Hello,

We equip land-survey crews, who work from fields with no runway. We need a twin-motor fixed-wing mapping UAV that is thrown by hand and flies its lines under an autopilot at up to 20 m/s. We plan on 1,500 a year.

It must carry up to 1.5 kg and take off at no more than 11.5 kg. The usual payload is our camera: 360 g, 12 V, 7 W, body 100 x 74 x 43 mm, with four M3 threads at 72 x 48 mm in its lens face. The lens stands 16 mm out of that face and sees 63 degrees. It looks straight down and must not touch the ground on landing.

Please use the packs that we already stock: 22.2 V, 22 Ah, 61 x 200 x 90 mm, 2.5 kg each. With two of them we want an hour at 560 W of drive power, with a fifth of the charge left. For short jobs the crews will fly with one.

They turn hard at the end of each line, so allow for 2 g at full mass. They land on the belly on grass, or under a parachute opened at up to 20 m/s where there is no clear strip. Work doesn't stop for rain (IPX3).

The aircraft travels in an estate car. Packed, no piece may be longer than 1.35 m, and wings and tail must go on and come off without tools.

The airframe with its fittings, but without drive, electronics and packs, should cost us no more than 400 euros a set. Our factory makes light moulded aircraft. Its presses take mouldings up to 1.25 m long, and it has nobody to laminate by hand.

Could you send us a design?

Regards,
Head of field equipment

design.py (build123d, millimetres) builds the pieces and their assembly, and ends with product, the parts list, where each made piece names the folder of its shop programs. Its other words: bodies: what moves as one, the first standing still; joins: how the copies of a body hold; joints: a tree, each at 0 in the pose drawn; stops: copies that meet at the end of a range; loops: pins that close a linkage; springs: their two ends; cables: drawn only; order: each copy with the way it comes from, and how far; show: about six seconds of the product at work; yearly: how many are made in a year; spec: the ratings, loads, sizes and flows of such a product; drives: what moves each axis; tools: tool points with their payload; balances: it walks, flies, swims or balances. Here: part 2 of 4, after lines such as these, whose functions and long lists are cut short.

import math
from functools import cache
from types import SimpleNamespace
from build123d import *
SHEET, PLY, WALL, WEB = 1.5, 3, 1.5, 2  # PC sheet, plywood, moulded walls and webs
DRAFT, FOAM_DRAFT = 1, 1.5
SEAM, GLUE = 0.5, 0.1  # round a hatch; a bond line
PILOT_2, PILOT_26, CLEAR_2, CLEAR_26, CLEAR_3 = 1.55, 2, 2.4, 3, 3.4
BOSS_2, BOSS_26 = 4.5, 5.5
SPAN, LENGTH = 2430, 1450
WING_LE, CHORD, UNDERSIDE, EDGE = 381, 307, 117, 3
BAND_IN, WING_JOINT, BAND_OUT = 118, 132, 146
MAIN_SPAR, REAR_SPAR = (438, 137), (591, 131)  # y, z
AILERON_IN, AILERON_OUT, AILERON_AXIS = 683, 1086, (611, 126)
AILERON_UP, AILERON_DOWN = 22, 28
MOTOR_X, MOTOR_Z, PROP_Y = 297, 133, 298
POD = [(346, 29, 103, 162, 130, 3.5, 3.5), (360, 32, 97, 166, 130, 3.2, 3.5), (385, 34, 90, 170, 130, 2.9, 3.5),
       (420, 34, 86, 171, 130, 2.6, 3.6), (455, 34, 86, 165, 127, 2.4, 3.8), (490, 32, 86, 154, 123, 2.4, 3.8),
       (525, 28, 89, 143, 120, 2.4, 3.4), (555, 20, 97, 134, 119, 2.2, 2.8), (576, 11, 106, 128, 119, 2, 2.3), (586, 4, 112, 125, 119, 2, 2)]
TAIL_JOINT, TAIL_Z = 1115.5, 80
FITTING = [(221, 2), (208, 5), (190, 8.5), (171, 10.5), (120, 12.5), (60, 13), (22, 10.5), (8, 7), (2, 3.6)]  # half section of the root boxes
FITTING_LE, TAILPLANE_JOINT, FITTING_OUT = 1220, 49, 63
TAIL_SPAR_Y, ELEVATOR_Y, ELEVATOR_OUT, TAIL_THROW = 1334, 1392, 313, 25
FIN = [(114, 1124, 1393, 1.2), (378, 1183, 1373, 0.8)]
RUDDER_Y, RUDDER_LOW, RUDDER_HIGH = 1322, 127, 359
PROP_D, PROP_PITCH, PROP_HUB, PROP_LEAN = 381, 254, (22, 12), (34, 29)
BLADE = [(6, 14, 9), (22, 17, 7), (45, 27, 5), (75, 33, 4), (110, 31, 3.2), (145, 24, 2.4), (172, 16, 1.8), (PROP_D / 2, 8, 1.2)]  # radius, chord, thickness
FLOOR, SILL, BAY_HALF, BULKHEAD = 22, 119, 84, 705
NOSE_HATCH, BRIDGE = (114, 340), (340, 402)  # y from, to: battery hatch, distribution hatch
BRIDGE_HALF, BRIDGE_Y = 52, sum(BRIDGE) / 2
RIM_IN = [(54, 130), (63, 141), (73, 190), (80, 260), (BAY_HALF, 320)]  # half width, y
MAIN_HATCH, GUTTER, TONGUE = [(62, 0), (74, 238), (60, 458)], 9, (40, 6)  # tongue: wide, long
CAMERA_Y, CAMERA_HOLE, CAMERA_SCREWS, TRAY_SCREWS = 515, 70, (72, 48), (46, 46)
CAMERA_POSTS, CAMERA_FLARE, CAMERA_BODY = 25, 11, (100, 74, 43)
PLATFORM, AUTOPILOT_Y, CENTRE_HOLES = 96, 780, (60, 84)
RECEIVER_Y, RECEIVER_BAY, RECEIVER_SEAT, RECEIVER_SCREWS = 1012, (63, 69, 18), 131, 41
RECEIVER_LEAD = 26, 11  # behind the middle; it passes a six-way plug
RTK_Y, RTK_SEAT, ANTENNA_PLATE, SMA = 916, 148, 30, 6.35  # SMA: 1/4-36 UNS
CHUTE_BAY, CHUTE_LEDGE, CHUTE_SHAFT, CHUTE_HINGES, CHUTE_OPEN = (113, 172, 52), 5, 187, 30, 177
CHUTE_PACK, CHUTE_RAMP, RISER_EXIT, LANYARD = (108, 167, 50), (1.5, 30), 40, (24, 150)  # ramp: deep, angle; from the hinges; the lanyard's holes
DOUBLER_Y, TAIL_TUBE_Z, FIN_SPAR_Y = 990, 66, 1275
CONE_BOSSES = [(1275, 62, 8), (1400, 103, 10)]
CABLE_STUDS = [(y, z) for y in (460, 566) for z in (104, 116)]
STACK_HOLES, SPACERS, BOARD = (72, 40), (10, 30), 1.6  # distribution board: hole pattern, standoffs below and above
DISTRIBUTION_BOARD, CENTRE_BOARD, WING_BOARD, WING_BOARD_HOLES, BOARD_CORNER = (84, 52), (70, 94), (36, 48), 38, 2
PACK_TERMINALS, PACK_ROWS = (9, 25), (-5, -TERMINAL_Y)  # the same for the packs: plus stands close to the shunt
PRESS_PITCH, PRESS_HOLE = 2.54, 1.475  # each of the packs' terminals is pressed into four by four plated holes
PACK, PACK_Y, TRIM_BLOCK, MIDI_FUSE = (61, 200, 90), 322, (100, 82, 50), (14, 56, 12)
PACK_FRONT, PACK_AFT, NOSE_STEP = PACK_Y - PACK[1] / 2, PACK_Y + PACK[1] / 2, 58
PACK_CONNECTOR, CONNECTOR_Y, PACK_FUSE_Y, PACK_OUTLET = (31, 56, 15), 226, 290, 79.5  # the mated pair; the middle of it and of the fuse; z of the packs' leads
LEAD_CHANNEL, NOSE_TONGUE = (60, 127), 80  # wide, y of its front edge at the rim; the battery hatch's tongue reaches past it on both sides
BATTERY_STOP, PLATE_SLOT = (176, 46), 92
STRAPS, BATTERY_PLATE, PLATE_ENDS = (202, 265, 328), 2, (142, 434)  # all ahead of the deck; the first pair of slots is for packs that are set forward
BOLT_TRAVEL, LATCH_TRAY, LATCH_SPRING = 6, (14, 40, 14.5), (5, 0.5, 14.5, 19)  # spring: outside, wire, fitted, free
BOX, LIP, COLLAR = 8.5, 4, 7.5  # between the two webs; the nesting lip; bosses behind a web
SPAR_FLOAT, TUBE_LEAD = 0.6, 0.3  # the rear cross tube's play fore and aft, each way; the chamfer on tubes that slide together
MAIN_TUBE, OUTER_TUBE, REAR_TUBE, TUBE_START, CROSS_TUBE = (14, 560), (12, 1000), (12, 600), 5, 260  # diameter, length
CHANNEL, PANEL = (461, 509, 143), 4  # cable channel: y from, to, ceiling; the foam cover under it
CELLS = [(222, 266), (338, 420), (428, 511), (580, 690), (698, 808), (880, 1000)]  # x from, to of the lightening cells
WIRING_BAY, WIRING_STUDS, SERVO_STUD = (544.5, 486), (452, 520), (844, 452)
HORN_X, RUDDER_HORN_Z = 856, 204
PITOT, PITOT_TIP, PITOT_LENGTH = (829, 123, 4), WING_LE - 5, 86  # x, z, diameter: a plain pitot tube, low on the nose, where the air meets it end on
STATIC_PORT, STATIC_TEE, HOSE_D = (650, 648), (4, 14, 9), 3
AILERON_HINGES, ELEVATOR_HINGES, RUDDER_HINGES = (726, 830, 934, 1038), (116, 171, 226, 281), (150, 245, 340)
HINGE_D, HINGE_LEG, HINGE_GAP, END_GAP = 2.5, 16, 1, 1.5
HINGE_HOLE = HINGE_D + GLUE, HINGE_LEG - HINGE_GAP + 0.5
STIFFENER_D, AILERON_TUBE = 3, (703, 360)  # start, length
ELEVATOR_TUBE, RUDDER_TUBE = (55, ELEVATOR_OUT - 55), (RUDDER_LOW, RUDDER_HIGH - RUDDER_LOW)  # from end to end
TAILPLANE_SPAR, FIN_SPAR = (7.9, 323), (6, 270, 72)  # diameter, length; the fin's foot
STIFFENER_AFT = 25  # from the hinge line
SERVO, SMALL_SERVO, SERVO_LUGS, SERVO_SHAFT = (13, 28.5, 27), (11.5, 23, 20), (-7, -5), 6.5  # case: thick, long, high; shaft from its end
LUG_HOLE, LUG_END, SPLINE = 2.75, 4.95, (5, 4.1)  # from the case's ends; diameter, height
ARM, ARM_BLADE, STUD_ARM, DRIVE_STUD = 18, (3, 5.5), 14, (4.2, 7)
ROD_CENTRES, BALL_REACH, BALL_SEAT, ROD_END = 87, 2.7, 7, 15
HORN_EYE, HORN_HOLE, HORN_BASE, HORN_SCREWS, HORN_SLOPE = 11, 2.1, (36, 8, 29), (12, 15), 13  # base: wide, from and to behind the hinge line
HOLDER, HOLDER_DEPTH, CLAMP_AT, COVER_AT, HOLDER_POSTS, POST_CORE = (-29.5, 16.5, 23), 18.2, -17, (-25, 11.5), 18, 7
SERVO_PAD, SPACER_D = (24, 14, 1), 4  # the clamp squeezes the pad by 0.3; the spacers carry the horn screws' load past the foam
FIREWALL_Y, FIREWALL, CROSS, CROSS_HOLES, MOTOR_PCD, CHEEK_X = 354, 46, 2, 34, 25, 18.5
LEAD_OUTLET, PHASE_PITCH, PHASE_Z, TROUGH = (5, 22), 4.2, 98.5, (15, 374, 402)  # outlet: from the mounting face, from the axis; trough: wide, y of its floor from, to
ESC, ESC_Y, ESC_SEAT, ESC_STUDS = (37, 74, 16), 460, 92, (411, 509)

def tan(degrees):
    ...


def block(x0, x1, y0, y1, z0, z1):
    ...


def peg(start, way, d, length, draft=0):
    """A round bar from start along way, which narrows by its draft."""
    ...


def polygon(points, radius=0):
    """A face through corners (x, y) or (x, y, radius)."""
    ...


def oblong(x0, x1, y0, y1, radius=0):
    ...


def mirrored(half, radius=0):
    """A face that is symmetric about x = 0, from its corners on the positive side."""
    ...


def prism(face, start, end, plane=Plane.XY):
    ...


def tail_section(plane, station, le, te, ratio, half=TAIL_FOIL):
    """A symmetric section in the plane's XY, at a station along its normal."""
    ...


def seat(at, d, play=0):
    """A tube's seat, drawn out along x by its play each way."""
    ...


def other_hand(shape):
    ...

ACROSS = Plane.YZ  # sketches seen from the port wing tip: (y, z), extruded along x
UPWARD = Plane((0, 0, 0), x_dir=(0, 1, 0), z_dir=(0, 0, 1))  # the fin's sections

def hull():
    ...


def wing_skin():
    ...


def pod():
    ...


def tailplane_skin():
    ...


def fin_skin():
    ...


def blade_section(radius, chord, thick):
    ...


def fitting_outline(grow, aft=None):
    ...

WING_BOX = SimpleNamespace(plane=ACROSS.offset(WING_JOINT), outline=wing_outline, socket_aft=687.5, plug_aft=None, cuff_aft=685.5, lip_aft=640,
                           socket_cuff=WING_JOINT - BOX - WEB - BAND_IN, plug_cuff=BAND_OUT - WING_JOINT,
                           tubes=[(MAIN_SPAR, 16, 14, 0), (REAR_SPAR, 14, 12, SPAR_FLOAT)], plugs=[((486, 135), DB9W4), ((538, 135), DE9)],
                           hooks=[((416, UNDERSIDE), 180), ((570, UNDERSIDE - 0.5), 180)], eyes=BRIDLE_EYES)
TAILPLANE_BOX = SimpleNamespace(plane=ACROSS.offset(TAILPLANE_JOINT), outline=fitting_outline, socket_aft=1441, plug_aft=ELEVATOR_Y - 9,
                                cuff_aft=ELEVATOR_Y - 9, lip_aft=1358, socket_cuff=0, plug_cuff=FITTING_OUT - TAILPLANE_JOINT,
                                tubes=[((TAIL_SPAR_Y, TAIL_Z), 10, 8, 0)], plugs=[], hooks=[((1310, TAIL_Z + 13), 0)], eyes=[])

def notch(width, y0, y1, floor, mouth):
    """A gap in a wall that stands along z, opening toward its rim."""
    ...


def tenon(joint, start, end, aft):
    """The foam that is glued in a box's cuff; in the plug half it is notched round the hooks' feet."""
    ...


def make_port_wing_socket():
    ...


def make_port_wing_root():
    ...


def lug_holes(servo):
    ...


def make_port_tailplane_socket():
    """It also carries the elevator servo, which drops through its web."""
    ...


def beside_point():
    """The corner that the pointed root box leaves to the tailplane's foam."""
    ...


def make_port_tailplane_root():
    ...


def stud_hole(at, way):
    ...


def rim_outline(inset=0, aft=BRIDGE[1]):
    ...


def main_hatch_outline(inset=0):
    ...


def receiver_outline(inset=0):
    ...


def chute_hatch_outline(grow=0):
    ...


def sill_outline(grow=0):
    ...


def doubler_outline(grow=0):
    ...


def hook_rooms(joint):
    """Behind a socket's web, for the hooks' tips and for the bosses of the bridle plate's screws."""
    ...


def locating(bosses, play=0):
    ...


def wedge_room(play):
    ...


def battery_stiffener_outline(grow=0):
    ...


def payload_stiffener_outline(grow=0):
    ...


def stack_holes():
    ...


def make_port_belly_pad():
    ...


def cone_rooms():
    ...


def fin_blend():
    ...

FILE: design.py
@cache
def cone_form():
    face = TAILPLANE_JOINT - BOX - WEB
    fairing = [(face, FITTING_LE, 1441, 1), (32, 1216, 1442, 1.1), (23, 1208, 1443, 1.35), (5, 1204, 1443, 1.8)]
    with BuildPart() as part:
        add(hull() & block(-10, 200, TAIL_JOINT + WEB, LENGTH + 10, 0, 200))
        add(Pos(0, 0, TAIL_Z) * Solid.make_loft([tail_section(ACROSS, *row, FITTING) for row in fairing]))
        add(fin_blend())
        add(prism(fitting_outline(0.15), face, 80, ACROSS), mode=Mode.SUBTRACT)
        add(hook_rooms(TAILPLANE_BOX), mode=Mode.SUBTRACT)
        for y in lug_holes(SERVO):
            add(peg((face - 5, ELEVATOR_Y + y, TAIL_Z), (1, 0, 0), BOSS_2 + 0.9, 6), mode=Mode.SUBTRACT)
    return part.part


@cache
def cone_half():
    with BuildPart() as part:
        add(cone_form())
        for room in cone_rooms():
            add(room, mode=Mode.SUBTRACT, clean=False)
    return part.part


def make_port_cone():
    with BuildPart() as part:
        add(cone_half())
        add(locating(CONE_BOSSES))
    return part.part


def make_starboard_cone():
    with BuildPart() as part:
        add(cone_half().mirror(Plane.YZ))
        add(locating(CONE_BOSSES, 0.15), mode=Mode.SUBTRACT)
    return part.part


def surface_gap(plane, axis, start, end):
    """What a control surface takes out of its wing."""
    y, z = axis
    return prism(oblong(y - HINGE_GAP, y + 150, z - 60, z + 60), start - END_GAP, end + END_GAP, plane)


def surface_blank(plane, axis, start, end, up, down):
    """A control surface's room behind its hinge line, bevelled for its throws."""
    y, z = axis
    nose, land, reach = y + HINGE_GAP, 1.5, 40
    return prism(polygon([(nose, z - land), (nose + reach * tan(down), z - land - reach), (y + 150, z - land - reach),
                          (y + 150, z + land + reach), (nose + reach * tan(up), z + land + reach), (nose, z + land)]), start, end, plane)


def hinge_holes(plane, axis, stations, way):
    """Where the drill enters for each pin hinge."""
    return [plane.from_local_coords((axis[0] + way * HINGE_GAP, axis[1], s)) for s in stations]


def bored(points, way):
    """Drilled hinge holes, with the drill's point."""
    r, depth = HINGE_HOLE[0] / 2, HINGE_HOLE[1]
    with BuildPart() as part:
        with BuildSketch():
            add(polygon([(0, -way * 3), (r, -way * 3), (r, way * depth), (0, way * (depth + 0.6 * r))]))
        revolve(axis=Axis.Y)
    return [Pos(p) * part.part for p in points]


# The tail's tubes are glued into bores that core rods leave; each bore: its far end, the way to its mouth, the tube's diameter, its length.
TAILPLANE_BORE = (2 * SEAM + TAILPLANE_SPAR[1], TAIL_SPAR_Y, 0), (-1, 0, 0), *TAILPLANE_SPAR
ELEVATOR_BORE = (ELEVATOR_OUT, ELEVATOR_Y + STIFFENER_AFT, 0), (-1, 0, 0), STIFFENER_D, ELEVATOR_TUBE[1]
FIN_BORE = (0, FIN_SPAR_Y, sum(FIN_SPAR[1:]) + SEAM), (0, 0, -1), *FIN_SPAR[:2]
RUDDER_BORE = (0, RUDDER_Y + STIFFENER_AFT, RUDDER_HIGH), (0, 0, -1), STIFFENER_D, RUDDER_TUBE[1]


def tube_bore(end, way, d, length):
    return peg(end, way, d + GLUE, length)


def make_tailplane(drilled=True):
    """Symmetric, so that one mould makes both sides."""
    with BuildPart() as part:
        add(tailplane_skin())
        add(block(0, FITTING_OUT, FITTING_LE, LENGTH, -50, 50).cut(beside_point()), mode=Mode.SUBTRACT)
        add(surface_gap(ACROSS, (ELEVATOR_Y, 0), 0, ELEVATOR_OUT), mode=Mode.SUBTRACT)
        add(Pos(0, 0, -TAIL_Z) * tenon(TAILPLANE_BOX, COLLAR, FITTING_OUT - TAILPLANE_JOINT, TAILPLANE_BOX.cuff_aft).cut(beside_point()))
        add(tube_bore(*TAILPLANE_BORE), mode=Mode.SUBTRACT)
        if drilled:
            add(bored(hinge_holes(ACROSS, (ELEVATOR_Y, 0), ELEVATOR_HINGES, -1), -1), mode=Mode.SUBTRACT)
    return part.part


def make_elevator(drilled=True):
    with BuildPart() as part:
        add(tailplane_skin() & surface_blank(ACROSS, (ELEVATOR_Y, 0), FITTING_OUT, ELEVATOR_OUT, TAIL_THROW, TAIL_THROW))
        add(tube_bore(*ELEVATOR_BORE), mode=Mode.SUBTRACT)
        if drilled:
            add(bored(hinge_holes(ACROSS, (ELEVATOR_Y, 0), ELEVATOR_HINGES, 1), 1), mode=Mode.SUBTRACT)
    return part.part


# A linkage's frame: x along the hinge line, y aft, z into the foam; the origin is on the hinge axis, in the horn's plane.
# face: where the servo's cover lies; seat: where the horn stands; plate: where its plate lies opposite.
AILERON_LINK = SimpleNamespace(frame=Pos(HORN_X, *AILERON_AXIS), face=UNDERSIDE - AILERON_AXIS[1], seat=UNDERSIDE - AILERON_AXIS[1], plate=7, hand=1)
RUDDER_LINK = SimpleNamespace(frame=Pos(0, RUDDER_Y, RUDDER_HORN_Z) * Rot(0, 90, 0), face=-12.5, seat=-5.5, plate=6.5, hand=-1)


def link_points(link):
    """(y, z) of the servo's shaft, the ball on its arm and the ball on the horn."""
    shaft, eye = link.face + 2 * SHEET + SERVO[0] / 2, link.seat - HORN_EYE
    y = -math.sqrt(ROD_CENTRES ** 2 - (shaft - ARM - eye) ** 2)
    return (y, shaft), (y, shaft - ARM), (0, eye)


def holder_place(link):
    """A servo holder: y along the servo's shaft from the top of its case, z = 0 on the cover's outer face."""
    middle = link_points(link)[0][0] + SERVO_SHAFT - SERVO[1] / 2
    return link.frame * Pos(-link.hand * sum(ARM_BLADE) / 2, middle, link.face) * Rot(0, 0, -90 * link.hand)


def holder_pocket(link):
    low, high, half = HOLDER
    return holder_place(link) * prism(oblong(-half - 0.2, half + 0.2, low - 0.2, high + 0.2, 3), -20, HOLDER_DEPTH)


def plate_place(link):
    return link.frame * Pos(0, HORN_SCREWS[1], link.plate)


def horn_rooms(link):
    """The horn's seat and screw holes, then the seat of the plate opposite with the holes for its bosses."""
    wide, front, aft = HORN_BASE
    seat = block(-wide / 2 - 0.2, wide / 2 + 0.2, -5, aft + 0.2, link.seat - 10, link.seat)
    holes = [peg((way * HORN_SCREWS[0], HORN_SCREWS[1], -20), (0, 0, 1), SPACER_D + 0.2, 40) for way in (-1, 1)]
    plate = Rot(-HORN_SLOPE, 0, 0) * block(-wide / 2 - 0.3, wide / 2 + 0.3, -6.2, 16.4, 0, 10)
    bosses = [peg((way * HORN_SCREWS[0], 0, -6.2), (0, 0, 1), BOSS_2 + 0.3, 12) for way in (-1, 1)]
    return [link.frame * s for s in (seat, *holes)], [plate_place(link) * s for s in (plate, *bosses)]


def fin_rooms():
    low, high, half = HOLDER
    cover = prism(oblong(-half - 2.3, half + 2.3, low - 2.3, high + 2.3, 4), -20, SHEET)
    return [holder_pocket(RUDDER_LINK), holder_place(RUDDER_LINK) * cover]


FIN_LEAD = (0, 1215, FIN[0][0]), 12, 60  # the drilled way for the servo's lead and its plug: mouth, diameter, depth


def make_fin(drilled=True):
    with BuildPart() as part:
        add(fin_skin())
        add(surface_gap(UPWARD, (RUDDER_Y, 0), 0, RUDDER_HIGH), mode=Mode.SUBTRACT)
        add([*fin_rooms(), tube_bore(*FIN_BORE)], mode=Mode.SUBTRACT)
        if drilled:
            add(bored(hinge_holes(UPWARD, (RUDDER_Y, 0), RUDDER_HINGES, -1), -1), mode=Mode.SUBTRACT)
            add(peg(FIN_LEAD[0], (0, 0, 1), *FIN_LEAD[1:]), mode=Mode.SUBTRACT)
    return part.part


def make_rudder(drilled=True):
    with BuildPart() as part:
        add(fin_skin() & surface_blank(UPWARD, (RUDDER_Y, 0), RUDDER_LOW, RUDDER_HIGH, TAIL_THROW, TAIL_THROW))
        add([*sum(horn_rooms(RUDDER_LINK), []), tube_bore(*RUDDER_BORE)], mode=Mode.SUBTRACT)
        if drilled:
            add(bored(hinge_holes(UPWARD, (RUDDER_Y, 0), RUDDER_HINGES, 1), 1), mode=Mode.SUBTRACT)
    return part.part


# ================================================================ wing foam
def groove(at, d, start, end):
    """A channel from the underside with a round seat for a tube that lies along x."""
    y, z = at
    return prism(polygon([(y - d / 2, 100), (y + d / 2, 100), (y + d / 2, z), (y - d / 2, z)]), start, end, ACROSS).fuse(peg((start, y, z), (1, 0, 0), d, end - start))


def hinge_slots():
    """The aileron's hinges are glued into slots in the upper face, each with a round seat."""
    (y, z), d, reach = AILERON_AXIS, HINGE_HOLE[0], HINGE_GAP + HINGE_HOLE[1]
    return [block(x - d / 2, x + d / 2, y - reach, y + reach, z, z + 30).fuse(peg((x, y - reach, z), (0, 1, 0), d, 2 * reach)) for x in AILERON_HINGES]


def servo_cover_outline(grow=0):
    return oblong(HORN_X - 40 - grow, HORN_X + 16 + grow, SERVO_STUD[1] - 4.5 - grow, 545 + grow, 4)


def wiring_cover_outline(grow=0):
    return oblong(WIRING_BAY[0] - 25.5 - grow, WIRING_BAY[0] + 25.5 + grow, WIRING_STUDS[0] - 4.5 - grow, WIRING_STUDS[1] + 6 + grow, 4)


def spar_cover_outline(grow=0):
    """It closes the spar grooves, the cable channel, the cells and the static hose's groove, and leaves the two bays open."""
    front, aft, tip = MAIN_SPAR[0] - 13 - grow, REAR_SPAR[0] + 11 + grow, TUBE_START + OUTER_TUBE[1] + 6 + grow
    (x, y), half = STATIC_PORT, 9 + grow
    face = polygon([(BAND_OUT + SEAM - 3 * grow, front), (tip, front, 5), (tip, aft - 18, 5), (x + half, aft - 18, 5), (x + half, y + half, 5),
                    (x - half, y + half, 5), (x - half, aft, 5), (BAND_OUT + SEAM - 3 * grow, aft)])
    nacelle = oblong(MOTOR_X - FIREWALL / 2, MOTOR_X + FIREWALL / 2, 400, 480, 4)
    return face.cut(servo_cover_outline(0.6 - grow), wiring_cover_outline(0.6 - grow), nacelle)


def firewall_outline(grow=0):
    half = FIREWALL / 2 + grow
    return oblong(-half, half, -half, half, 8)


def nacelle_room(low, high):
    """The room for the motor frame, about the nacelle's own centre plane; low and high: the heights it lies between behind the firewall."""
    mouth = prism(Pos(0, MOTOR_Z) * firewall_outline(GLUE), -FIREWALL_Y - 2 * PLY - 1.5, -POD[0][0] + 5, Plane.XZ)
    return [mouth, prism(oblong(-FIREWALL / 2 - 0.2, FIREWALL / 2 + 0.2, low, high, 3), -474, -FIREWALL_Y - 2 * PLY, Plane.XZ)]


@cache
def wing_rooms():
    """All that the lower half of the mould forms in the port wing."""
    front, aft, ceiling = CHANNEL
    root, under = WING_JOINT, UNDERSIDE - 10
    (x, y), (port_x, port_y), roof = WIRING_BAY, STATIC_PORT, UNDERSIDE + (STATIC_TEE[1] + HOSE_D) / 2 + 0.3
    return [
        prism(spar_cover_outline(0.3).faces()[0], under, UNDERSIDE + PANEL),
        groove(MAIN_SPAR, MAIN_TUBE[0], root, TUBE_START + MAIN_TUBE[1] + SEAM),
        groove(MAIN_SPAR, OUTER_TUBE[0], root, TUBE_START + OUTER_TUBE[1] + SEAM),
        groove(REAR_SPAR, REAR_TUBE[0], root, TUBE_START + REAR_TUBE[1] + SEAM),
        block(root, HORN_X + 12, front, aft, under, ceiling),
        prism(oblong(root - 10, 214, front - 3, 556, 6), under, ceiling),  # behind the connectors
        *(prism(polygon([(y0, 100), (576, 100), (576, 139 - 7 * (x1 > 600) - 3 * (x1 > 900)), (y0, 149 - 4 * (x1 > 600) - 2 * (x1 > 900))]), x0, x1, ACROSS)
          for x0, x1 in CELLS for y0 in [aft + 6 if x0 < HORN_X else front - 8]),
        *(Pos(MOTOR_X, 0, 0) * room for room in nacelle_room(under, 151.5)),
        prism(oblong(x - 20, x + 20, y - 28, y + 28, 3), under, ceiling - GLUE),
        prism(wiring_cover_outline(0.3), under, UNDERSIDE + SHEET),
        *(stud_hole((x, at, UNDERSIDE + SHEET), (0, 0, 1)) for at in WIRING_STUDS),
        *(stud_hole((x, y + way * WING_BOARD_HOLES / 2, ceiling), (0, 0, 1)) for way in (-1, 1)),
        holder_pocket(AILERON_LINK),
        stud_hole((*SERVO_STUD, UNDERSIDE + SHEET), (0, 0, 1)),
        prism(servo_cover_outline(0.3), under, UNDERSIDE + SHEET),
        block(PITOT[0] - PITOT[2] / 2, PITOT[0] + PITOT[2] / 2, WING_LE - 10, front + 1, under, PITOT[1] + PITOT[2] / 2),
        prism(polygon([(aft - 1, under), (port_y, under), (port_y, roof), (580, roof), (aft - 1, roof + 8)]),
              port_x - STATIC_TEE[0] / 2, port_x + STATIC_TEE[0] / 2, ACROSS).fuse(peg((port_x, port_y, under), (0, 0, 1), STATIC_TEE[0], 30)),  # the static hose and its tee
    ]


@cache
def wing_form():
    with BuildPart() as part:
        add(wing_skin())
        add(Pos(MOTOR_X, 0, 0) * (pod() & block(-50, 50, 300, 480, UNDERSIDE, 200)))
        add(tenon(WING_BOX, COLLAR, BAND_OUT - WING_JOINT, 670))
        add(surface_gap(ACROSS, AILERON_AXIS, AILERON_IN, AILERON_OUT), mode=Mode.SUBTRACT)
        add(hinge_slots(), mode=Mode.SUBTRACT)
    return part.part


@cache
def make_port_wing():
    with BuildPart() as part:
        add(wing_form())
        for room in wing_rooms():
            add(room, mode=Mode.SUBTRACT, clean=False)
    return part.part


AILERON_TUBE_AT = AILERON_AXIS[0] + STIFFENER_AFT, UNDERSIDE + 3


def aileron_rooms():
    return [groove(AILERON_TUBE_AT, STIFFENER_D + GLUE, AILERON_TUBE[0] - SEAM, sum(AILERON_TUBE) + SEAM), *horn_rooms(AILERON_LINK)[0][1:]]

@cache
def make_port_aileron():
    with BuildPart() as part:
        add(wing_skin() & surface_blank(ACROSS, AILERON_AXIS, AILERON_IN, AILERON_OUT, AILERON_UP, AILERON_DOWN))
        add([*aileron_rooms(), *horn_rooms(AILERON_LINK)[1]], mode=Mode.SUBTRACT)
        add(hinge_slots(), mode=Mode.SUBTRACT)
    return part.part


def esc_cover_outline(grow=0):
    return oblong(-22 - grow, 22 + grow, ESC_STUDS[0] - 6 - grow, ESC_STUDS[1] + 6 + grow, 8)


def tub_rooms():
    (wide, start, end), floor, front = TROUGH, MOTOR_Z - FIREWALL / 2 + 1, POD[0][0] - 5
    trough = prism(polygon([(front, 80), (start, 80), (start, PHASE_Z - 1.5), (end, floor), (end, 150), (front, 150)]), -wide / 2, wide / 2, ACROSS)
    return [*nacelle_room(floor, 150), trough, prism(oblong(-19.5, 19.5, ESC_Y - 42, ESC_Y + 42, 3), ESC_SEAT, 150)]


def make_nacelle():
    """The tub under the wing, with the ESC's bay and the trough for the motor's leads, which also lets cooling air in."""
    with BuildPart() as part:
        add(pod() & block(-50, 50, 300, 600, 0, UNDERSIDE))
        add(tub_rooms(), mode=Mode.SUBTRACT)
        add(prism(esc_cover_outline(0.3), 70, ESC_SEAT), mode=Mode.SUBTRACT)
        add([stud_hole((0, y, ESC_SEAT), (0, 0, 1)) for y in ESC_STUDS], mode=Mode.SUBTRACT)
    return part.part


def make_spar_cover():
    with BuildPart() as part:
        with BuildSketch():
            add(spar_cover_outline())
            with Locations(STATIC_PORT):
                Circle(STATIC_TEE[0] / 2, mode=Mode.SUBTRACT)
        extrude(amount=PANEL)
    return part.part


# ================================================================ the starboard pieces are the port ones, mirrored
def make_starboard_wing():
    return other_hand(make_port_wing())


def make_starboard_aileron():
    return other_hand(make_port_aileron())


def make_starboard_belly_pad():
    return other_hand(make_port_belly_pad())


def make_starboard_wing_socket():
    return other_hand(make_port_wing_socket())


def make_starboard_wing_root():
    return other_hand(make_port_wing_root())


def make_starboard_tailplane_socket():
    return other_hand(make_port_tailplane_socket())


def make_starboard_tailplane_root():
    return other_hand(make_port_tailplane_root())


# ================================================================ routed PC plates
def make_battery_plate():
    front, aft = PLATE_ENDS
    with BuildPart() as part:
        with BuildSketch():
            add(mirrored([(57, front, 8), (69.5, STRAPS[0] - 8, 30), (69.5, aft, 12)]))
            with Locations(*((side * (PACK[0] + 2.3), y) for side in (-1, 1) for y in STRAPS)):
                SlotOverall(24, 5, rotation=90, mode=Mode.SUBTRACT)
            with Locations((0, (front + PACK_AFT) / 2)), GridLocations(0, 20, 1, 13):
                SlotOverall(PLATE_SLOT, 9, mode=Mode.SUBTRACT)
            with Locations((0, PACK_AFT + PLY / 2)):
                SlotOverall(PLATE_SLOT + 4, PLY + 0.4, mode=Mode.SUBTRACT)  # for the stop's tab
        extrude(amount=BATTERY_PLATE)
    return part.part


def make_hatch_rim():
    """The battery hatch's rim, which runs aft into the distribution deck."""
    ((x, y), *side), half, front = RIM_IN, LEAD_CHANNEL[0] / 2, LEAD_CHANNEL[1]
    with BuildPart() as part:
        with BuildSketch():
            add(rim_outline())
            add(mirrored([(half, front, 4), (half + 6, y, 4), (x, y, 4), *((x, y, 12) for x, y in side), (BAY_HALF, BRIDGE[0] + 3, 3)]), mode=Mode.SUBTRACT)
            with Locations(*stack_holes()):
                Circle(CLEAR_3 / 2, mode=Mode.SUBTRACT)
            with Locations((-18, BRIDGE_Y), (18, BRIDGE_Y)):
                RectangleRounded(14, 22, 3, mode=Mode.SUBTRACT)
        extrude(amount=SHEET)
    return part.part


def make_gutter_rim():
    with BuildPart() as part:
        with BuildSketch():
            add(main_hatch_outline(0.3))
            add(main_hatch_outline(GUTTER), mode=Mode.SUBTRACT)
        extrude(amount=SHEET)
    return part.part


def make_main_stiffener():
    """An eye for the main cross tube on a leg, with an arm forward under the deck."""
    under_deck = SILL - PLY - 0.5 - MAIN_SPAR[1]
    with BuildPart() as part:
        with BuildSketch():
            add(polygon([(12, 12, 11), (-12, 12, 11), (-12, under_deck, 2), (-116, under_deck, 2), (-116, under_deck - 42, 2),
                         (-12, under_deck - 42, 2), (-12, -108, 2), (12, -108, 2)]))
            Circle((16 + GLUE) / 2, mode=Mode.SUBTRACT)
            with Locations((0, -58)), GridLocations(0, 31, 1, 3):
                RectangleRounded(14, 24, 3, mode=Mode.SUBTRACT)
            with Locations((-63, under_deck - 21)), GridLocations(33, 0, 3, 1):
                RectangleRounded(24, 30, 3, mode=Mode.SUBTRACT)
        extrude(amount=SHEET)
    return part.part


def make_rear_stiffener():
    with BuildPart() as part:
        with BuildSketch():
            add(polygon([(11, 11, 10), (-11, 11, 10), (-11, -46, 2), (110, -46, 2), (110, -10, 2), (11, -10, 2)]))
            add(seat((0, 0), 14 + GLUE, SPAR_FLOAT), mode=Mode.SUBTRACT)
            with Locations((50, -28)), GridLocations(28, 0, 4, 1):
                RectangleRounded(19, 20, 3, mode=Mode.SUBTRACT)
        extrude(amount=SHEET)
    return part.part


def make_cable_plate():
    (y0, z0), *_, (y1, z1) = CABLE_STUDS
    with BuildPart() as part:
        with BuildSketch():
            add(oblong(y0 - 6, y1 + 6, z0 - 6, z1 + 13, 2))
            with Locations(((y0 + y1) / 2, (z0 + z1) / 2 + 4.5)), GridLocations(22, 0, 4, 1):
                RectangleRounded(16, 19, 3, mode=Mode.SUBTRACT)
            with Locations(*CABLE_STUDS):
                Circle(CLEAR_26 / 2, mode=Mode.SUBTRACT)
        extrude(amount=SHEET)
    return part.part


def make_hatch_frame():
    """It carries the distribution hatch and the telemetry antenna, and keeps both hatch bolts."""
    with BuildPart() as part:
        with BuildSketch():
            RectangleRounded(2 * BRIDGE_HALF - 2, BRIDGE[1] - BRIDGE[0] - 2, 6)
            with GridLocations(66, 0, 2, 1):
                RectangleRounded(24, 26, 3, mode=Mode.SUBTRACT)
            with GridLocations(*STACK_HOLES, 2, 2):
                Circle(CLEAR_3 / 2, mode=Mode.SUBTRACT)
            Circle(3.25, mode=Mode.SUBTRACT)
        extrude(amount=SHEET)
    return part.part


def make_antenna_plate():
    with BuildPart() as part:
        with BuildSketch():
            Circle(ANTENNA_PLATE / 2)
            Circle(3.25, mode=Mode.SUBTRACT)
        extrude(amount=SHEET)
    return part.part


def make_receiver_plate():
    with BuildPart() as part:
        with BuildSketch():
            add(receiver_outline(SEAM))
            with Locations(*((0, RECEIVER_Y + way * RECEIVER_SCREWS) for way in (-1, 1))):
                Circle(CLEAR_26 / 2, mode=Mode.SUBTRACT)
        extrude(amount=SHEET)
    return part.part


def holder_posts(stations):
    return [(way * HOLDER_POSTS, y) for way in (-1, 1) for y in stations]


def servo_cover(outline, hand, studs=()):
    """In the holder's frame: screw holes, room for the clamp's screws and a slot for the arm."""
    with BuildPart() as part:
        with BuildSketch():
            add(outline)
            with Locations(*holder_posts(COVER_AT)):
                Circle(CLEAR_2 / 2, mode=Mode.SUBTRACT)
            with Locations(*holder_posts([CLAMP_AT])):
                Circle(2.25, mode=Mode.SUBTRACT)
            for at in studs:
                with Locations((at.X, at.Y)):
                    Circle(CLEAR_26 / 2, mode=Mode.SUBTRACT)
            with Locations((hand * (SERVO_SHAFT - SERVO[1] / 2), sum(ARM_BLADE) / 2)):
                SlotOverall(24, 4.5, mode=Mode.SUBTRACT)
        extrude(amount=SHEET)
    return part.part


def make_wing_servo_cover():
    from_wing = holder_place(AILERON_LINK).inverse() * Pos(0, 0, UNDERSIDE)
    return servo_cover(from_wing * servo_cover_outline(), AILERON_LINK.hand, [(from_wing * Pos(*SERVO_STUD)).position])


def make_fin_servo_cover():
    low, high, half = HOLDER
    return servo_cover(oblong(-half - 2, half + 2, low - 2, high + 2, 4), RUDDER_LINK.hand)


def make_servo_clamp():
    with BuildPart() as part:
        with BuildSketch():
            RectangleRounded(2 * HOLDER_POSTS + 8, 9, 2)
            with GridLocations(2 * HOLDER_POSTS, 0, 2, 1):
                Circle(CLEAR_2 / 2, mode=Mode.SUBTRACT)
        extrude(amount=SHEET)
    return part.part


def make_wiring_cover():
    with BuildPart() as part:
        with BuildSketch():
            add(wiring_cover_outline())
            with Locations(*((WIRING_BAY[0], y) for y in WIRING_STUDS)):
                Circle(CLEAR_26 / 2, mode=Mode.SUBTRACT)
        extrude(amount=SHEET)
    return part.part


def make_esc_cover():
    with BuildPart() as part:
        with BuildSketch():
            add(esc_cover_outline())
            with Locations((0, ESC_Y)), GridLocations(10, 44, 3, 2):
                SlotOverall(36, 5, rotation=90, mode=Mode.SUBTRACT)
            with Locations(*((0, y) for y in ESC_STUDS)):
                Circle(CLEAR_26 / 2, mode=Mode.SUBTRACT)
        extrude(amount=SHEET)
    return part.part


KNOB, LID_TONGUE = (-20, -12), 7.6  # the bolt's knob, along its travel


def make_latch_lid():
    """Its tongue roofs the bolt's way through the distribution hatch."""
    wide, long, _ = LATCH_TRAY
    with BuildPart() as part:
        with BuildSketch():
            add(mirrored([(wide / 2, -long, 2), (wide / 2, -0.5, 1), (LID_TONGUE / 2, -0.5, 1.6), (LID_TONGUE / 2, BOLT_NOSE + SEAM, 1)]))
            add(oblong(-2.25, 2.25, KNOB[0] - BOLT_TRAVEL, KNOB[1] + 0.5, 1.6), mode=Mode.SUBTRACT)
        extrude(amount=SHEET)
    return part.part


# ================================================================ laser-cut plywood
def make_battery_hatch_stiffener():
    """Open at the rear and notched at the front, so that the hatch shuts over the plugged-in leads."""
    ((x, y), *side), half, front = RIM_IN, LEAD_CHANNEL[0] / 2, LEAD_CHANNEL[1] + 2
    with BuildPart() as part:
        with BuildSketch():
            add(battery_stiffener_outline())
            add(mirrored([(half, front, 2), (half + 4, y + 8, 2), (x - 8, y + 8, 4), *((x - 9, y + 6, 12) for x, y in side[:-1]), (BAY_HALF - 11, NOSE_HATCH[1])]), mode=Mode.SUBTRACT)
        extrude(amount=PLY)
    return part.part


HATCH_KEY = 10, 16


def make_battery_hatch_key():
    """One under each end of the stiffener: they drop into the rim and locate the hatch sideways"""
    with BuildPart() as part:
        with BuildSketch():
            RectangleRounded(*HATCH_KEY, 2)
        extrude(amount=PLY)
    return part.part


def make_payload_hatch_stiffener():
    with BuildPart() as part:
        with BuildSketch():
            add(payload_stiffener_outline())
            add(mirrored([(41, 18, 6), (52, 232, 6)]), mode=Mode.SUBTRACT)
            add(oblong(-BOLT_WIDTH / 2 - 1, BOLT_WIDTH / 2 + 1, 0, WALL + BOLT_TRAVEL + 2, 1), mode=Mode.SUBTRACT)  # for the bolt's wedge
            add(mirrored([(52, 244, 6), (39, 436, 10)]), mode=Mode.SUBTRACT)
        extrude(amount=PLY)
    return part.part


def make_battery_stop():
    """The packs' aft stop: its tab stands in the battery plate, and its ends in grooves in the walls."""
    half, high = BATTERY_STOP[0] / 2, BATTERY_STOP[1]
    with BuildPart() as part:
        with BuildSketch():
            add(mirrored([(PLATE_SLOT / 2, -BATTERY_PLATE), (PLATE_SLOT / 2, 0), (half, 0, 2), (half, high, 2)]))
            with Locations((0, high / 2)), GridLocations(56, 0, 3, 1):
                RectangleRounded(40, high - 24, 5, mode=Mode.SUBTRACT)
        extrude(amount=PLY)
    return part.part


def make_autopilot_board():
    with BuildPart() as part:
        with BuildSketch():
            RectangleRounded(96, 116, 3)
            RectangleRounded(40, 64, 5, mode=Mode.SUBTRACT)
            with GridLocations(*CENTRE_HOLES, 2, 2):
                Circle(CLEAR_3 / 2, mode=Mode.SUBTRACT)
        extrude(amount=PLY)
    return part.part


def make_receiver_board():
    with BuildPart() as part:
        with BuildSketch():
            RectangleRounded(RECEIVER_BAY[0] - 0.4, RECEIVER_BAY[1] - 0.4, 3)
            with Locations((0, RECEIVER_LEAD[0])):
                Circle(RECEIVER_LEAD[1] / 2, mode=Mode.SUBTRACT)
        extrude(amount=PLY)
    return part.part


def make_tail_doubler():
    with BuildPart() as part:
        with BuildSketch():
            add(doubler_outline())
            with Locations((0, TAIL_TUBE_Z)):
                Circle((16 + GLUE) / 2, mode=Mode.SUBTRACT)
            with Locations((0, 89)):
                SlotOverall(40, 14, mode=Mode.SUBTRACT)
            with Locations((-26, 62), (26, 62)):
                RectangleRounded(18, 24, 5, mode=Mode.SUBTRACT)
        extrude(amount=PLY)
    return part.part


def make_camera_tray():
    with BuildPart() as part:
        with BuildSketch():
            RectangleRounded(2 * TRAY_SCREWS[0] + 18, 2 * TRAY_SCREWS[1] + 18, 6)
            Circle(32, mode=Mode.SUBTRACT)
            with GridLocations(*CAMERA_SCREWS, 2, 2):
                Circle(CLEAR_3 / 2, mode=Mode.SUBTRACT)
            with GridLocations(2 * TRAY_SCREWS[0], 2 * TRAY_SCREWS[1], 2, 2):
                Circle(CLEAR_26 / 2, mode=Mode.SUBTRACT)
        extrude(amount=PLY)
    return part.part


def make_parachute_hatch(ramped=True):
    """The ramp on its front edge lets the servo's arm draw it shut; the two holes take the lanyard that pulls the pilot chute out"""
    (deep, angle), edge = CHUTE_RAMP, chute_hatch_outline().bounding_box().max.Y
    with BuildPart() as part:
        with BuildSketch():
            add(chute_hatch_outline())
            with Locations(LANYARD), GridLocations(8, 0, 2, 1):
                Circle(1.5, mode=Mode.SUBTRACT)
        extrude(amount=PLY)
        if ramped:
            add(prism(polygon([(edge - deep / tan(angle), 0), (edge, 0), (edge, deep)]), -CHUTE_BAY[0], CHUTE_BAY[0], Plane.YZ), mode=Mode.SUBTRACT)
    return part.part


def make_parachute_hatch_stiffener():
    wide, long, _ = CHUTE_BAY
    with BuildPart() as part:
        with BuildSketch():
            add(oblong(3 - wide / 2, wide / 2 - 3, 6, long - 4, 12))
            with Locations((0, long / 2 + 1)), GridLocations(48, 76, 2, 2):
                RectangleRounded(40, 66, 6, mode=Mode.SUBTRACT)
        extrude(amount=PLY)
    return part.part


def make_parachute_sill():
    """The hatch shuts on it"""
    with BuildPart() as part:
        with BuildSketch():
            add(sill_outline())
        extrude(amount=PLY)
    return part.part


def make_parachute_servo_base():
    """A frame round the servo's case; x runs along the servo, from its shaft."""
    thick, long, _ = SMALL_SERVO
    with BuildPart() as part:
        with BuildSketch():
            add(oblong(-25.5, 25.5, -9, 9, 1))
            add(oblong(SERVO_SHAFT - long - 0.2, SERVO_SHAFT + 0.2, -thick / 2 - 0.2, thick / 2 + 0.2), mode=Mode.SUBTRACT)
            with Locations(*((x, 0) for x in lug_holes(SMALL_SERVO))):
                Circle(CLEAR_2 / 2, mode=Mode.SUBTRACT)
        extrude(amount=PLY)
    return part.part


CHEEK_TAB = 12


def make_nacelle_cheek():
    """Its tab enters the firewall and its eye is glued round the main spar, which is its origin."""
    back, z = FIREWALL_Y + 2 * PLY - MAIN_SPAR[0], MOTOR_Z - MAIN_SPAR[1]
    with BuildPart() as part:
        with BuildSketch():
            add(polygon([(back - 2 * PLY, z - CHEEK_TAB / 2), (back, z - CHEEK_TAB / 2), (back, z - 12), (back + 10, z - 12), (back + 20, -19, 5), (17, -19, 5),
                         (17, 14, 8), (back + 20, 14, 5), (back + 10, z + 12), (back, z + 12), (back, z + CHEEK_TAB / 2), (back - 2 * PLY, z + CHEEK_TAB / 2)]))
            Circle(MAIN_TUBE[0] / 2, mode=Mode.SUBTRACT)
            with Locations((-37, -3)):
                SlotOverall(42, 16, mode=Mode.SUBTRACT)
        extrude(amount=PLY)
    return part.part


def make_firewall():
    with BuildPart() as part:
        with BuildSketch():
            add(firewall_outline())
            with GridLocations(2 * CHEEK_X, 0, 2, 1):
                Rectangle(PLY + 0.15, CHEEK_TAB + 0.15, mode=Mode.SUBTRACT)
            with GridLocations(CROSS_HOLES, CROSS_HOLES, 2, 2):
                Circle(2.15, mode=Mode.SUBTRACT)
            with PolarLocations(MOTOR_PCD / 2, 4, 45):
                Circle(3, mode=Mode.SUBTRACT)  # round the motor screws' heads
            Circle(5, mode=Mode.SUBTRACT)  # round the motor shaft's collar
            with GridLocations(0, 31, 1, 2):
                Circle(4.6, mode=Mode.SUBTRACT)  # cooling air
        extrude(amount=PLY)
    return part.part


# ================================================================ metal pieces
def make_motor_cross():
    with BuildPart() as part:
        with BuildSketch():
            for angle in (45, -45):
                SlotCenterToCenter(CROSS_HOLES * math.sqrt(2), 8, rotation=angle)
            Circle(10.5)
            Circle(5, mode=Mode.SUBTRACT)
            with GridLocations(CROSS_HOLES, CROSS_HOLES, 2, 2):
                Circle(CLEAR_3 / 2, mode=Mode.SUBTRACT)
            with PolarLocations(MOTOR_PCD / 2, 4, 45):
                Circle(CLEAR_3 / 2, mode=Mode.SUBTRACT)
        extrude(amount=CROSS)
    return part.part


ROD_LENGTH, ROD_THREAD = ROD_CENTRES - 2 * BALL_SEAT, 10


def make_pushrod():
    with BuildPart() as part:
        Cylinder(1, ROD_LENGTH, align=(Align.CENTER, Align.CENTER, Align.MIN))
        chamfer(part.edges().filter_by(GeomType.CIRCLE), 0.2)
    return part.part


STUD_THREAD = 8


def make_drive_stud():
    """A 4.2 pin on an M2 x 8 thread; z = 0 is its shoulder."""
    d, long = DRIVE_STUD
    with BuildPart() as part:
        with BuildSketch(Plane.XZ):
            add(polygon([(0, -STUD_THREAD), (0.75, -STUD_THREAD), (1, 0.25 - STUD_THREAD), (1, 0), (d / 2, 0), (d / 2, long - 0.6), (d / 2 - 0.6, long), (0, long)]))
        revolve(axis=Axis.Z)
    return part.part


def make_latch_spring():
    outside, wire, fitted, _ = LATCH_SPRING
    return make_tube(outside, outside - 2 * wire, fitted)


# ================================================================ small mouldings
def make_servo_base():
    """A floor with posts for clamp and cover, and ribs that take the servo's lugs."""
    low, high, half = HOLDER
    floor = HOLDER_DEPTH - WALL
    with BuildPart() as part:
        with BuildSketch(Plane.XY.offset(floor)):
            add(oblong(-half, half, low, high, 3))
        extrude(amount=WALL)
        for stations, top in ((COVER_AT, SHEET), ([CLAMP_AT], 2 * SHEET)):
            with Locations(*((*at, floor) for at in holder_posts(stations))):
                add(peg((0, 0, 0), (0, 0, -1), BOSS_2 + 0.3, floor - top, DRAFT))
                add(peg((0, 0, top - floor), (0, 0, 1), PILOT_2 + 0.1, floor - top, 0.6 * DRAFT), mode=Mode.SUBTRACT)
                add(peg((0, 0, WALL), (0, 0, -1), 2.6, POST_CORE, DRAFT), mode=Mode.SUBTRACT)
        with BuildSketch(Plane.XY.offset(floor)):
            with Locations((0, sum(SERVO_LUGS) / 2)), GridLocations(SERVO[1] + 6.4, 3.6, 2, 2):
                Rectangle(6, 1.4)
        extrude(amount=7, dir=(0, 0, -1), taper=DRAFT)
    return part.part


def horn_blade_room():
    """The wedge that gives the horn's blade its draft."""
    half = (ARM_BLADE[1] - ARM_BLADE[0]) / 2
    return prism(mirrored([(half + (z + HORN_EYE - 1.6) * tan(0.6), z) for z in (-20, 0)]), -40, 10, Plane.XZ)


def make_control_horn(drilled=True):
    """Its base lies under z = 0 on the surface; y runs aft from the hinge line, over which its eye stands."""
    wide, front, aft = HORN_BASE
    thick = ARM_BLADE[1] - ARM_BLADE[0]
    with BuildPart() as part:
        with BuildSketch():
            add(oblong(-wide / 2, wide / 2, front, aft, 3))
            with Locations((0, HORN_SCREWS[1])), GridLocations(2 * HORN_SCREWS[0], 0, 2, 1):
                Circle(CLEAR_2 / 2, mode=Mode.SUBTRACT)
        extrude(amount=-WALL)
        add(prism(polygon([(front, -1), (aft - 2, -1), (aft - 2, -2.5), (2, -HORN_EYE - 3.2, 3), (-3.2, -HORN_EYE - 3.2, 3),
                           (-3.2, -HORN_EYE + 2.5, 2), (front, -WALL)]), -thick, thick, ACROSS) & horn_blade_room())
        if drilled:
            add(peg((-2, 0, -HORN_EYE), (1, 0, 0), HORN_HOLE, 4), mode=Mode.SUBTRACT)
    return part.part


def make_horn_plate():
    """The plate opposite the horn; it slopes with the surface, and its bosses take the horn's screws."""
    wide, front, aft = HORN_BASE
    with BuildPart() as part:
        with BuildSketch(Plane.XY.rotated((-HORN_SLOPE, 0, 0))):
            add(oblong(-wide / 2, wide / 2, -5.5, 15.5, 2))
        extrude(amount=WALL, dir=(0, 0, 1))
        with GridLocations(2 * HORN_SCREWS[0], 0, 2, 1):
            add(peg((0, 0, 0.7), (0, 0, -1), BOSS_2, 6.7, DRAFT))
            add(peg((0, 0, 0), (0, 0, -1), PILOT_2, 7), mode=Mode.SUBTRACT)
    return part.part


ARM_X = TAILPLANE_JOINT - BOX - SERVO_LUGS[0]  # the top of the elevator servo's case


def make_drive_horn():
    """The elevator's root: a cup whose ribs take the servo's arm, with sockets for the drive stud and the elevator's tube.
    x runs aft from the hinge line, z = 0 is the face that is glued to the elevator."""
    deep = FITTING_OUT - TAILPLANE_JOINT - 1
    blade = ARM_X + ARM_BLADE[1] - FITTING_OUT
    with BuildPart() as part:
        with BuildSketch() as outline:
            add(polygon([(-8, -8, 7.5), (20, -8, 30), (49, -2.6, 2), (49, 2.6, 2), (20, 8, 30), (-8, 8, 7.5)]))
        extrude(amount=deep, dir=(0, 0, -1), taper=DRAFT)
        with BuildSketch(Plane.XY.offset(-deep)):
            add(polygon([(-6.6, -6.6, 6), (20, -6.6, 28), (47.4, -1.45, 1), (47.4, 1.45, 1), (20, 6.6, 28), (-6.6, 6.6, 6)]))
        extrude(amount=deep - WALL, dir=(0, 0, 1), taper=DRAFT, mode=Mode.SUBTRACT)
        with BuildSketch(Plane.XY.offset(-WALL)):
            with Locations((STUD_ARM, 0)), GridLocations(0, 10.1, 1, 2):
                Rectangle(2, 4.1)
        extrude(amount=deep - WALL - 0.5, dir=(0, 0, -1), taper=DRAFT)
        add(peg((STUD_ARM, 0, -WALL), (0, 0, -1), DRIVE_STUD[0] + 3, -blade - WALL - 0.2, DRAFT))
        add(peg((STUD_ARM, 0, blade), (0, 0, 1), DRIVE_STUD[0] + 0.15, -blade - WALL), mode=Mode.SUBTRACT)
        add(peg((STIFFENER_AFT, 0, -WALL), (0, 0, -1), STIFFENER_D + 2.8, FITTING_OUT - ELEVATOR_TUBE[0] - WALL, DRAFT))
        with Locations((STIFFENER_AFT, 0)):
            Hole((STIFFENER_D + GLUE) / 2)
    return part.part


BOLT_WIDTH, BOLT_THICK, BOLT_NOSE, SPRING_Z = 7, 4, 4, -1.4
WEDGE = 8.3, 25  # under the nose: deep, and its angle to the way the hatch shuts


def make_latch_tray():
    wide, long, high = LATCH_TRAY
    floor = -BOLT_THICK - 0.1
    with BuildPart() as part:
        with BuildSketch(Plane.XY.offset(high)):
            add(oblong(-wide / 2, wide / 2, -long, 0, 2))
        extrude(amount=high - floor + WALL, dir=(0, 0, -1), taper=DRAFT / 2)
        with BuildSketch(Plane.XY.offset(floor)):
            add(oblong(WALL - wide / 2, wide / 2 - WALL, WALL - long, -WALL, 0.6))
        extrude(amount=high - floor, dir=(0, 0, 1), taper=-DRAFT / 2, mode=Mode.SUBTRACT)
        add(notch(BOLT_WIDTH + 0.4, -3, 1, floor, high + 1), mode=Mode.SUBTRACT)
        add(wedge_room(0.2), mode=Mode.SUBTRACT)
    return part.part


def make_latch_bolt():
    """A tongue with a long wedge under its nose, which the hatch frame's edge pushes back, shoulders that stop it, a fin under the lid, the knob and a pin for the spring."""
    wide, long, high = LATCH_TRAY
    heel, ramp = WALL - long + LATCH_SPRING[2], lambda z: BOLT_NOSE + (z - SPRING_Z) * tan(WEDGE[1])
    with BuildPart() as part:
        with BuildSketch(Plane.YZ):
            add(polygon([(heel, 0), (heel, -BOLT_THICK), (ramp(-BOLT_THICK), -BOLT_THICK), (BOLT_NOSE, SPRING_Z), (BOLT_NOSE, 0)]))
        extrude(amount=BOLT_WIDTH / 2, both=True)
        for z in (-BOLT_THICK, -WEDGE[0]):
            lean = (-BOLT_THICK - z) * tan(2 * DRAFT)
            with BuildSketch(Plane.XY.offset(z)):
                add(oblong(lean - BOLT_WIDTH / 2, BOLT_WIDTH / 2 - lean, lean - 1, ramp(z)))
        loft(ruled=True)
        with BuildSketch():
            add(oblong(WALL + 0.2 - wide / 2, wide / 2 - WALL - 0.2, heel, -WALL))
        extrude(amount=-BOLT_THICK)
        with BuildSketch():
            add(oblong(-1.6, 1.6, heel, -4))
        extrude(amount=high - 0.2, taper=DRAFT / 2)
        with BuildSketch(Plane.XY.offset(high - 0.2)):
            add(oblong(-1.4, 1.4, *KNOB, 1.2))
        extrude(amount=8, taper=DRAFT / 2)
        add(peg((0, heel, SPRING_Z), (0, -1, 0), 3.4, 5))
    return part.part


# ================================================================ circuit boards, bare
def board(size, holes, d):
    with BuildPart() as part:
        with BuildSketch():
            RectangleRounded(*size, BOARD_CORNER)
            with Locations(*holes):
                Circle(d / 2, mode=Mode.SUBTRACT)
        extrude(amount=BOARD)
    return part.part


def corners(pattern):
    return [(x * pattern[0] / 2, y * pattern[1] / 2) for x in (-1, 1) for y in (-1, 1)]


def make_distribution_board():
    with BuildPart() as part:
        add(board(DISTRIBUTION_BOARD, corners(STACK_HOLES), 3.2))
        with Locations(*((side * x, y) for side in (-1, 1) for x, y in zip(PACK_TERMINALS, PACK_ROWS))), GridLocations(PRESS_PITCH, PRESS_PITCH, 4, 4):
            Hole(PRESS_HOLE / 2)
    return part.part


def make_centre_board():
    return board(CENTRE_BOARD, corners(CENTRE_HOLES), 3.2)


def make_wing_board():
    return board(WING_BOARD, [(0, way * WING_BOARD_HOLES / 2) for way in (-1, 1)], 3.2)


# ================================================================ bought parts
BASE = (Align.CENTER, Align.CENTER, Align.MIN)


def make_tube(outside, bore, length, lead=0):
    with BuildPart() as part:
        Cylinder(outside / 2, length, align=BASE)
        Hole(bore / 2)
        if lead:
            chamfer(part.edges().filter_by(GeomType.CIRCLE), lead)
    return part.part


def turned(profile):
    with BuildPart() as part:
        with BuildSketch(Plane.XZ):
            add(polygon(profile))
        revolve(axis=Axis.Z)
    return part.part


def make_screw(d, length, head, high, point=0, socket=False):
    """Pan or socket head; z = 0 is the face that bears on the work."""
    tip = [(0.1 * d, -length), (d / 2, point - length)] if point else [(0.38 * d, -length), (d / 2, 0.12 * d - length)]
    crown = [(head / 2, 0.9 * high), (0.45 * head, high)] if socket else [(head / 2, 0.55 * high), (0.33 * head, high)]
    with BuildPart() as part:
        add(turned([(0, -length), *tip, (d / 2, 0), (head / 2, 0), *crown, (0, high)]))
        with BuildSketch(Plane.XY.offset(high)):
            if socket:
                RegularPolygon(1.25, 6, major_radius=False)
            else:
                Rectangle(0.5 * head, 0.12 * head)
                Rectangle(0.12 * head, 0.5 * head)
        extrude(amount=-high / 2, mode=Mode.SUBTRACT)
    return part.part


def make_tapping_screw(d, length):
    return make_screw(d, length, 1.9 * d, 0.83 * d, 0.8 * d)


def make_nut(d, flats, high):
    with BuildPart() as part:
        with BuildSketch():
            RegularPolygon(flats / 2, 6, major_radius=False)
            Circle(d / 2, mode=Mode.SUBTRACT)
        extrude(amount=high)
    return part.part


def make_standoff(high, stud=0):
    with BuildPart() as part:
        with BuildSketch():
            RegularPolygon(2.75, 6, major_radius=False)
        extrude(amount=high)
        with Locations((0, 0, high)):
            Hole(1.5, 8 if stud else high)
        if stud:
            add(peg((0, 0, 0), (0, 0, -1), 3, stud))
    return part.part


def make_magnet():
    return turned([(0, 0), (3, 0), (3, 2), (0, 2)])


def make_blind_nut():
    return turned([(1.5, -5.5), (2, -5.5), (2, 0), (4.5, 0), (4.5, 0.8), (1.5, 0.8)])


def make_unit(size, radius=2):
    """A cased unit that stands on z = 0."""
    with BuildPart() as part:
        Box(*size, align=BASE)
        fillet(part.edges().filter_by(Axis.Z), radius)
        chamfer(part.edges().group_by(Axis.Z)[-1], radius / 3)
    return part.part


def make_esc():
    """Its heat sink faces the vents below."""
    with BuildPart() as part:
        add(make_unit(ESC))
        with GridLocations(5, 0, 6, 1):
            Box(2.5, ESC[1], 3, align=BASE, mode=Mode.SUBTRACT)
    return part.part


def make_pack():
    with BuildPart() as part:
        Box(*PACK, align=BASE)
        fillet(part.edges().filter_by(Axis.Y), 4)
    return part.part


def make_pack_connector(plug):
    """A keyed two-pole pair that lies on z = 0, centred when mated: the pack's plug lies toward -y, and its nose enters the socket's shroud."""
    (wide, long, high), nose = PACK_CONNECTOR, 16

    def shell(inset):
        half = wide / 2 - inset
        return polygon([(-half, inset, 4 - inset), (half, inset, 1), (half, high - inset, 1), (-half, high - inset, 4 - inset)])

    with BuildPart() as part:
        if plug:
            add([prism(shell(0), nose / 2, long / 2, Plane.XZ), prism(shell(1.3), 0.2 - nose / 2, nose / 2, Plane.XZ)])
        else:
            add(prism(shell(0), -long / 2, nose / 2, Plane.XZ))
            add(prism(shell(1.25), -nose / 2, nose / 2, Plane.XZ), mode=Mode.SUBTRACT)
    return part.part


def make_strap():
    """Round both packs and under their plate; z = 0 is the plate's underside."""
    half, top = PACK[0] + 0.1, BATTERY_PLATE + PACK[2]
    with BuildPart() as part:
        with BuildSketch(Plane.XZ):
            add(polygon([(-half - 1, -1, 1.3), (half + 1, -1, 1.3), (half + 1, top + 1, 5), (-half - 1, top + 1, 5)]))
            add(polygon([(-half, 0, 0.3), (half, 0, 0.3), (half, top, 4), (-half, top, 4)]), mode=Mode.SUBTRACT)
        extrude(amount=9.5, both=True)
    return part.part


def make_camera():
    """A full-frame mapping camera with its pancake lens looking down; z = 0 is its mounting face."""
    with BuildPart() as part:
        add(make_unit(CAMERA_BODY, 4))
        add(turned([(0, 0), (31, 0), (31, -8), (29, -8), (29, -16), (21, -16), (19, -13), (0, -14)]))
        with GridLocations(*CAMERA_SCREWS, 2, 2):
            Hole(1.5, 7)
    return part.part


MOTOR_D, MOTOR_LENGTH, PROP_SEAT = 42, 44, FIREWALL_Y - CROSS - PROP_Y - PROP_HUB[1] / 2


def make_motor_stator():
    """3520 outrunner: base with the grommet of its leads, bearing tube and wound stack; z = 0 is its mounting face."""
    z, reach = LEAD_OUTLET
    with BuildPart() as part:
        add(prism(oblong(-1.6 * PHASE_PITCH, 1.6 * PHASE_PITCH, z - 2.5, z + 2.5, 2), reach - 5, reach, Plane.XZ))
        add(turned([(2.55, 0), (MOTOR_D / 2 - 2, 0), (MOTOR_D / 2, 3), (MOTOR_D / 2, 8), (7, 8), (7, 12), (17.5, 12), (17.5, 32), (7, 32), (7, 36), (2.55, 36)]))
        with PolarLocations(MOTOR_PCD / 2, 4, 45):
            Hole(1.5, 6)
    return part.part

def make_motor_rotor():
    """Bell, shaft with its collar behind the base, and M6 propeller adapter."""
    r = MOTOR_D / 2
    with BuildPart() as part:
        add(turned([(0, -1.8), (4, -1.8), (4, -0.1), (2.5, -0.1), (2.5, 36.1), (18, 36.1), (18, 8.6), (r, 8.6), (r, 37), (r - 6, MOTOR_LENGTH), (10, MOTOR_LENGTH),
                    (10, PROP_SEAT), (3, PROP_SEAT), (3, PROP_SEAT + 23), (0, PROP_SEAT + 23)]))
        with Locations((0, 0, MOTOR_LENGTH)), PolarLocations(14.5, 6):
            Hole(3, 9)
    return part.part


def make_propeller():
    with BuildPart() as part:
        Cylinder(PROP_HUB[0] / 2, PROP_HUB[1])
        with PolarLocations(0, 2):
            add(Solid.make_loft([blade_section(*row) for row in BLADE]))
        Hole(3.02)
    return part.part


def make_spinner_nut():
    with BuildPart() as part:
        add(turned([(3, 0), (8.5, 0), (8.5, 4, 10), (5.5, 14, 10), (1.5, 18), (0, 18), (0, 12.5), (3, 12.5)]))
        add(peg((-9, 0, 14.5), (1, 0, 0), 2, 18), mode=Mode.SUBTRACT)
    return part.part


def make_servo_case(size):
    """z = 0 is the top of the case, on the shaft's axis; the case runs toward -y."""
    thick, long, high = size
    with BuildPart() as part:
        with BuildSketch():
            add(oblong(-thick / 2, thick / 2, SERVO_SHAFT - long, SERVO_SHAFT, 1))
        extrude(amount=-high)
        with BuildSketch(Plane.XY.offset(SERVO_LUGS[0])):
            add(oblong(-thick / 2, thick / 2, SERVO_SHAFT - long - LUG_END, SERVO_SHAFT + LUG_END, 1.5))
            with Locations(*((0, y) for y in lug_holes(size))):
                Circle(1.1, mode=Mode.SUBTRACT)
        extrude(amount=SERVO_LUGS[1] - SERVO_LUGS[0])
        Hole(SPLINE[0] / 2 + 0.04, 6)
        add(peg((0, 0, -6), (0, 0, 1), SPLINE[0] + 2.2, 1.7), mode=Mode.SUBTRACT)
    return part.part


def make_servo_output():
    r, high = SPLINE[0] / 2, SPLINE[1]
    return turned([(0, -5.9), (r + 1, -5.9), (r + 1, -4.4), (r, -4.4), (r, high), (1, high), (1, -1), (0, -1)])


def make_servo_arm():
    """It points along +y, on the servo's axis."""
    with BuildPart() as part:
        with BuildSketch(Plane.XY.offset(1)):
            Circle(3.6)
        extrude(amount=ARM_BLADE[1] - 1)
        with BuildSketch(Plane.XY.offset(ARM_BLADE[0])):
            with Locations((0, ARM / 2)):
                SlotCenterToCenter(ARM, 5.8, rotation=90)
        extrude(amount=ARM_BLADE[1] - ARM_BLADE[0])
        Hole(SPLINE[0] / 2, SPLINE[1])
        with Locations((0, 0), (0, STUD_ARM), (0, ARM)):
            Hole(1.05)
    return part.part


BALL_D, BALL_LENGTH = 4.8, 5


def make_link_ball():
    """z = 0 is its centre; its collar stands on the arm or horn."""
    with BuildPart() as part:
        Sphere(BALL_D / 2)
        add(peg((0, 0, -BALL_REACH), (0, 0, 1), 3.2, BALL_LENGTH))
        Hole(1.03)
    return part.part


def make_link_socket():
    """The ring lies about z; the shank points along +y."""
    with BuildPart() as part:
        Cylinder(3.7, 2.8)
        add(turned([(0, 2.9), (1.3, 2.9), (2.2, BALL_SEAT), (2.2, ROD_END), (1, ROD_END), (1, BALL_SEAT - 1.2), (0, BALL_SEAT - 1.2)]).rotate(Axis.X, -90))
        Sphere(BALL_D / 2 + 0.03, mode=Mode.SUBTRACT)
    return part.part


def make_hinge_fork():
    """A pin hinge's fixed leg, along -y; its pin lies along x."""
    with BuildPart() as part:
        add([peg((0, -1.4, 0), (0, -1, 0), HINGE_D, HINGE_LEG - 1.4), peg((-1, 0, 0), (1, 0, 0), 0.8, 2)])
        for x in (-1, 0.42):
            add([peg((x, 0, 0), (1, 0, 0), HINGE_D - 0.1, 0.58), block(x, x + 0.58, -2, 0, -0.6, 0.6)])
    return part.part


def make_hinge_tongue():
    with BuildPart() as part:
        add([peg((0, 1.7, 0), (0, 1, 0), HINGE_D, HINGE_LEG - 1.7), peg((-0.36, 0, 0), (1, 0, 0), HINGE_D - 0.1, 0.72), block(-0.36, 0.36, 0, 2, -0.6, 0.6)])
        add(peg((-1, 0, 0), (1, 0, 0), 0.88, 2), mode=Mode.SUBTRACT)
    return part.part


KNUCKLE, LEAF = 3, (16, 15, 0.8)


def make_hatch_hinge_leaf():
    """A flat nylon hinge's fixed leaf, along -y, with the pin; it is glued by its top."""
    wide, long, thick = LEAF
    with BuildPart() as part:
        add([block(-wide / 2, wide / 2, -long, -1.7, KNUCKLE / 2 - thick, KNUCKLE / 2), peg((-wide / 2, 0, 0), (1, 0, 0), 1, wide)])
        for x in (-wide / 2, 3.1):
            add([peg((x, 0, 0), (1, 0, 0), KNUCKLE - 0.1, wide / 2 - 3.1), block(x, x + wide / 2 - 3.1, -2, -0.3, KNUCKLE / 2 - thick, KNUCKLE / 2)])
    return part.part


def make_hatch_hinge_flap():
    wide, long, thick = LEAF
    with BuildPart() as part:
        add([block(-wide / 2, wide / 2, 1.7, long, KNUCKLE / 2 - thick, KNUCKLE / 2), peg((-3, 0, 0), (1, 0, 0), KNUCKLE - 0.1, 6),
             block(-3, 3, 0.3, 2, KNUCKLE / 2 - thick, KNUCKLE / 2)])
        add(peg((-4, 0, 0), (1, 0, 0), 1.08, 8), mode=Mode.SUBTRACT)
    return part.part
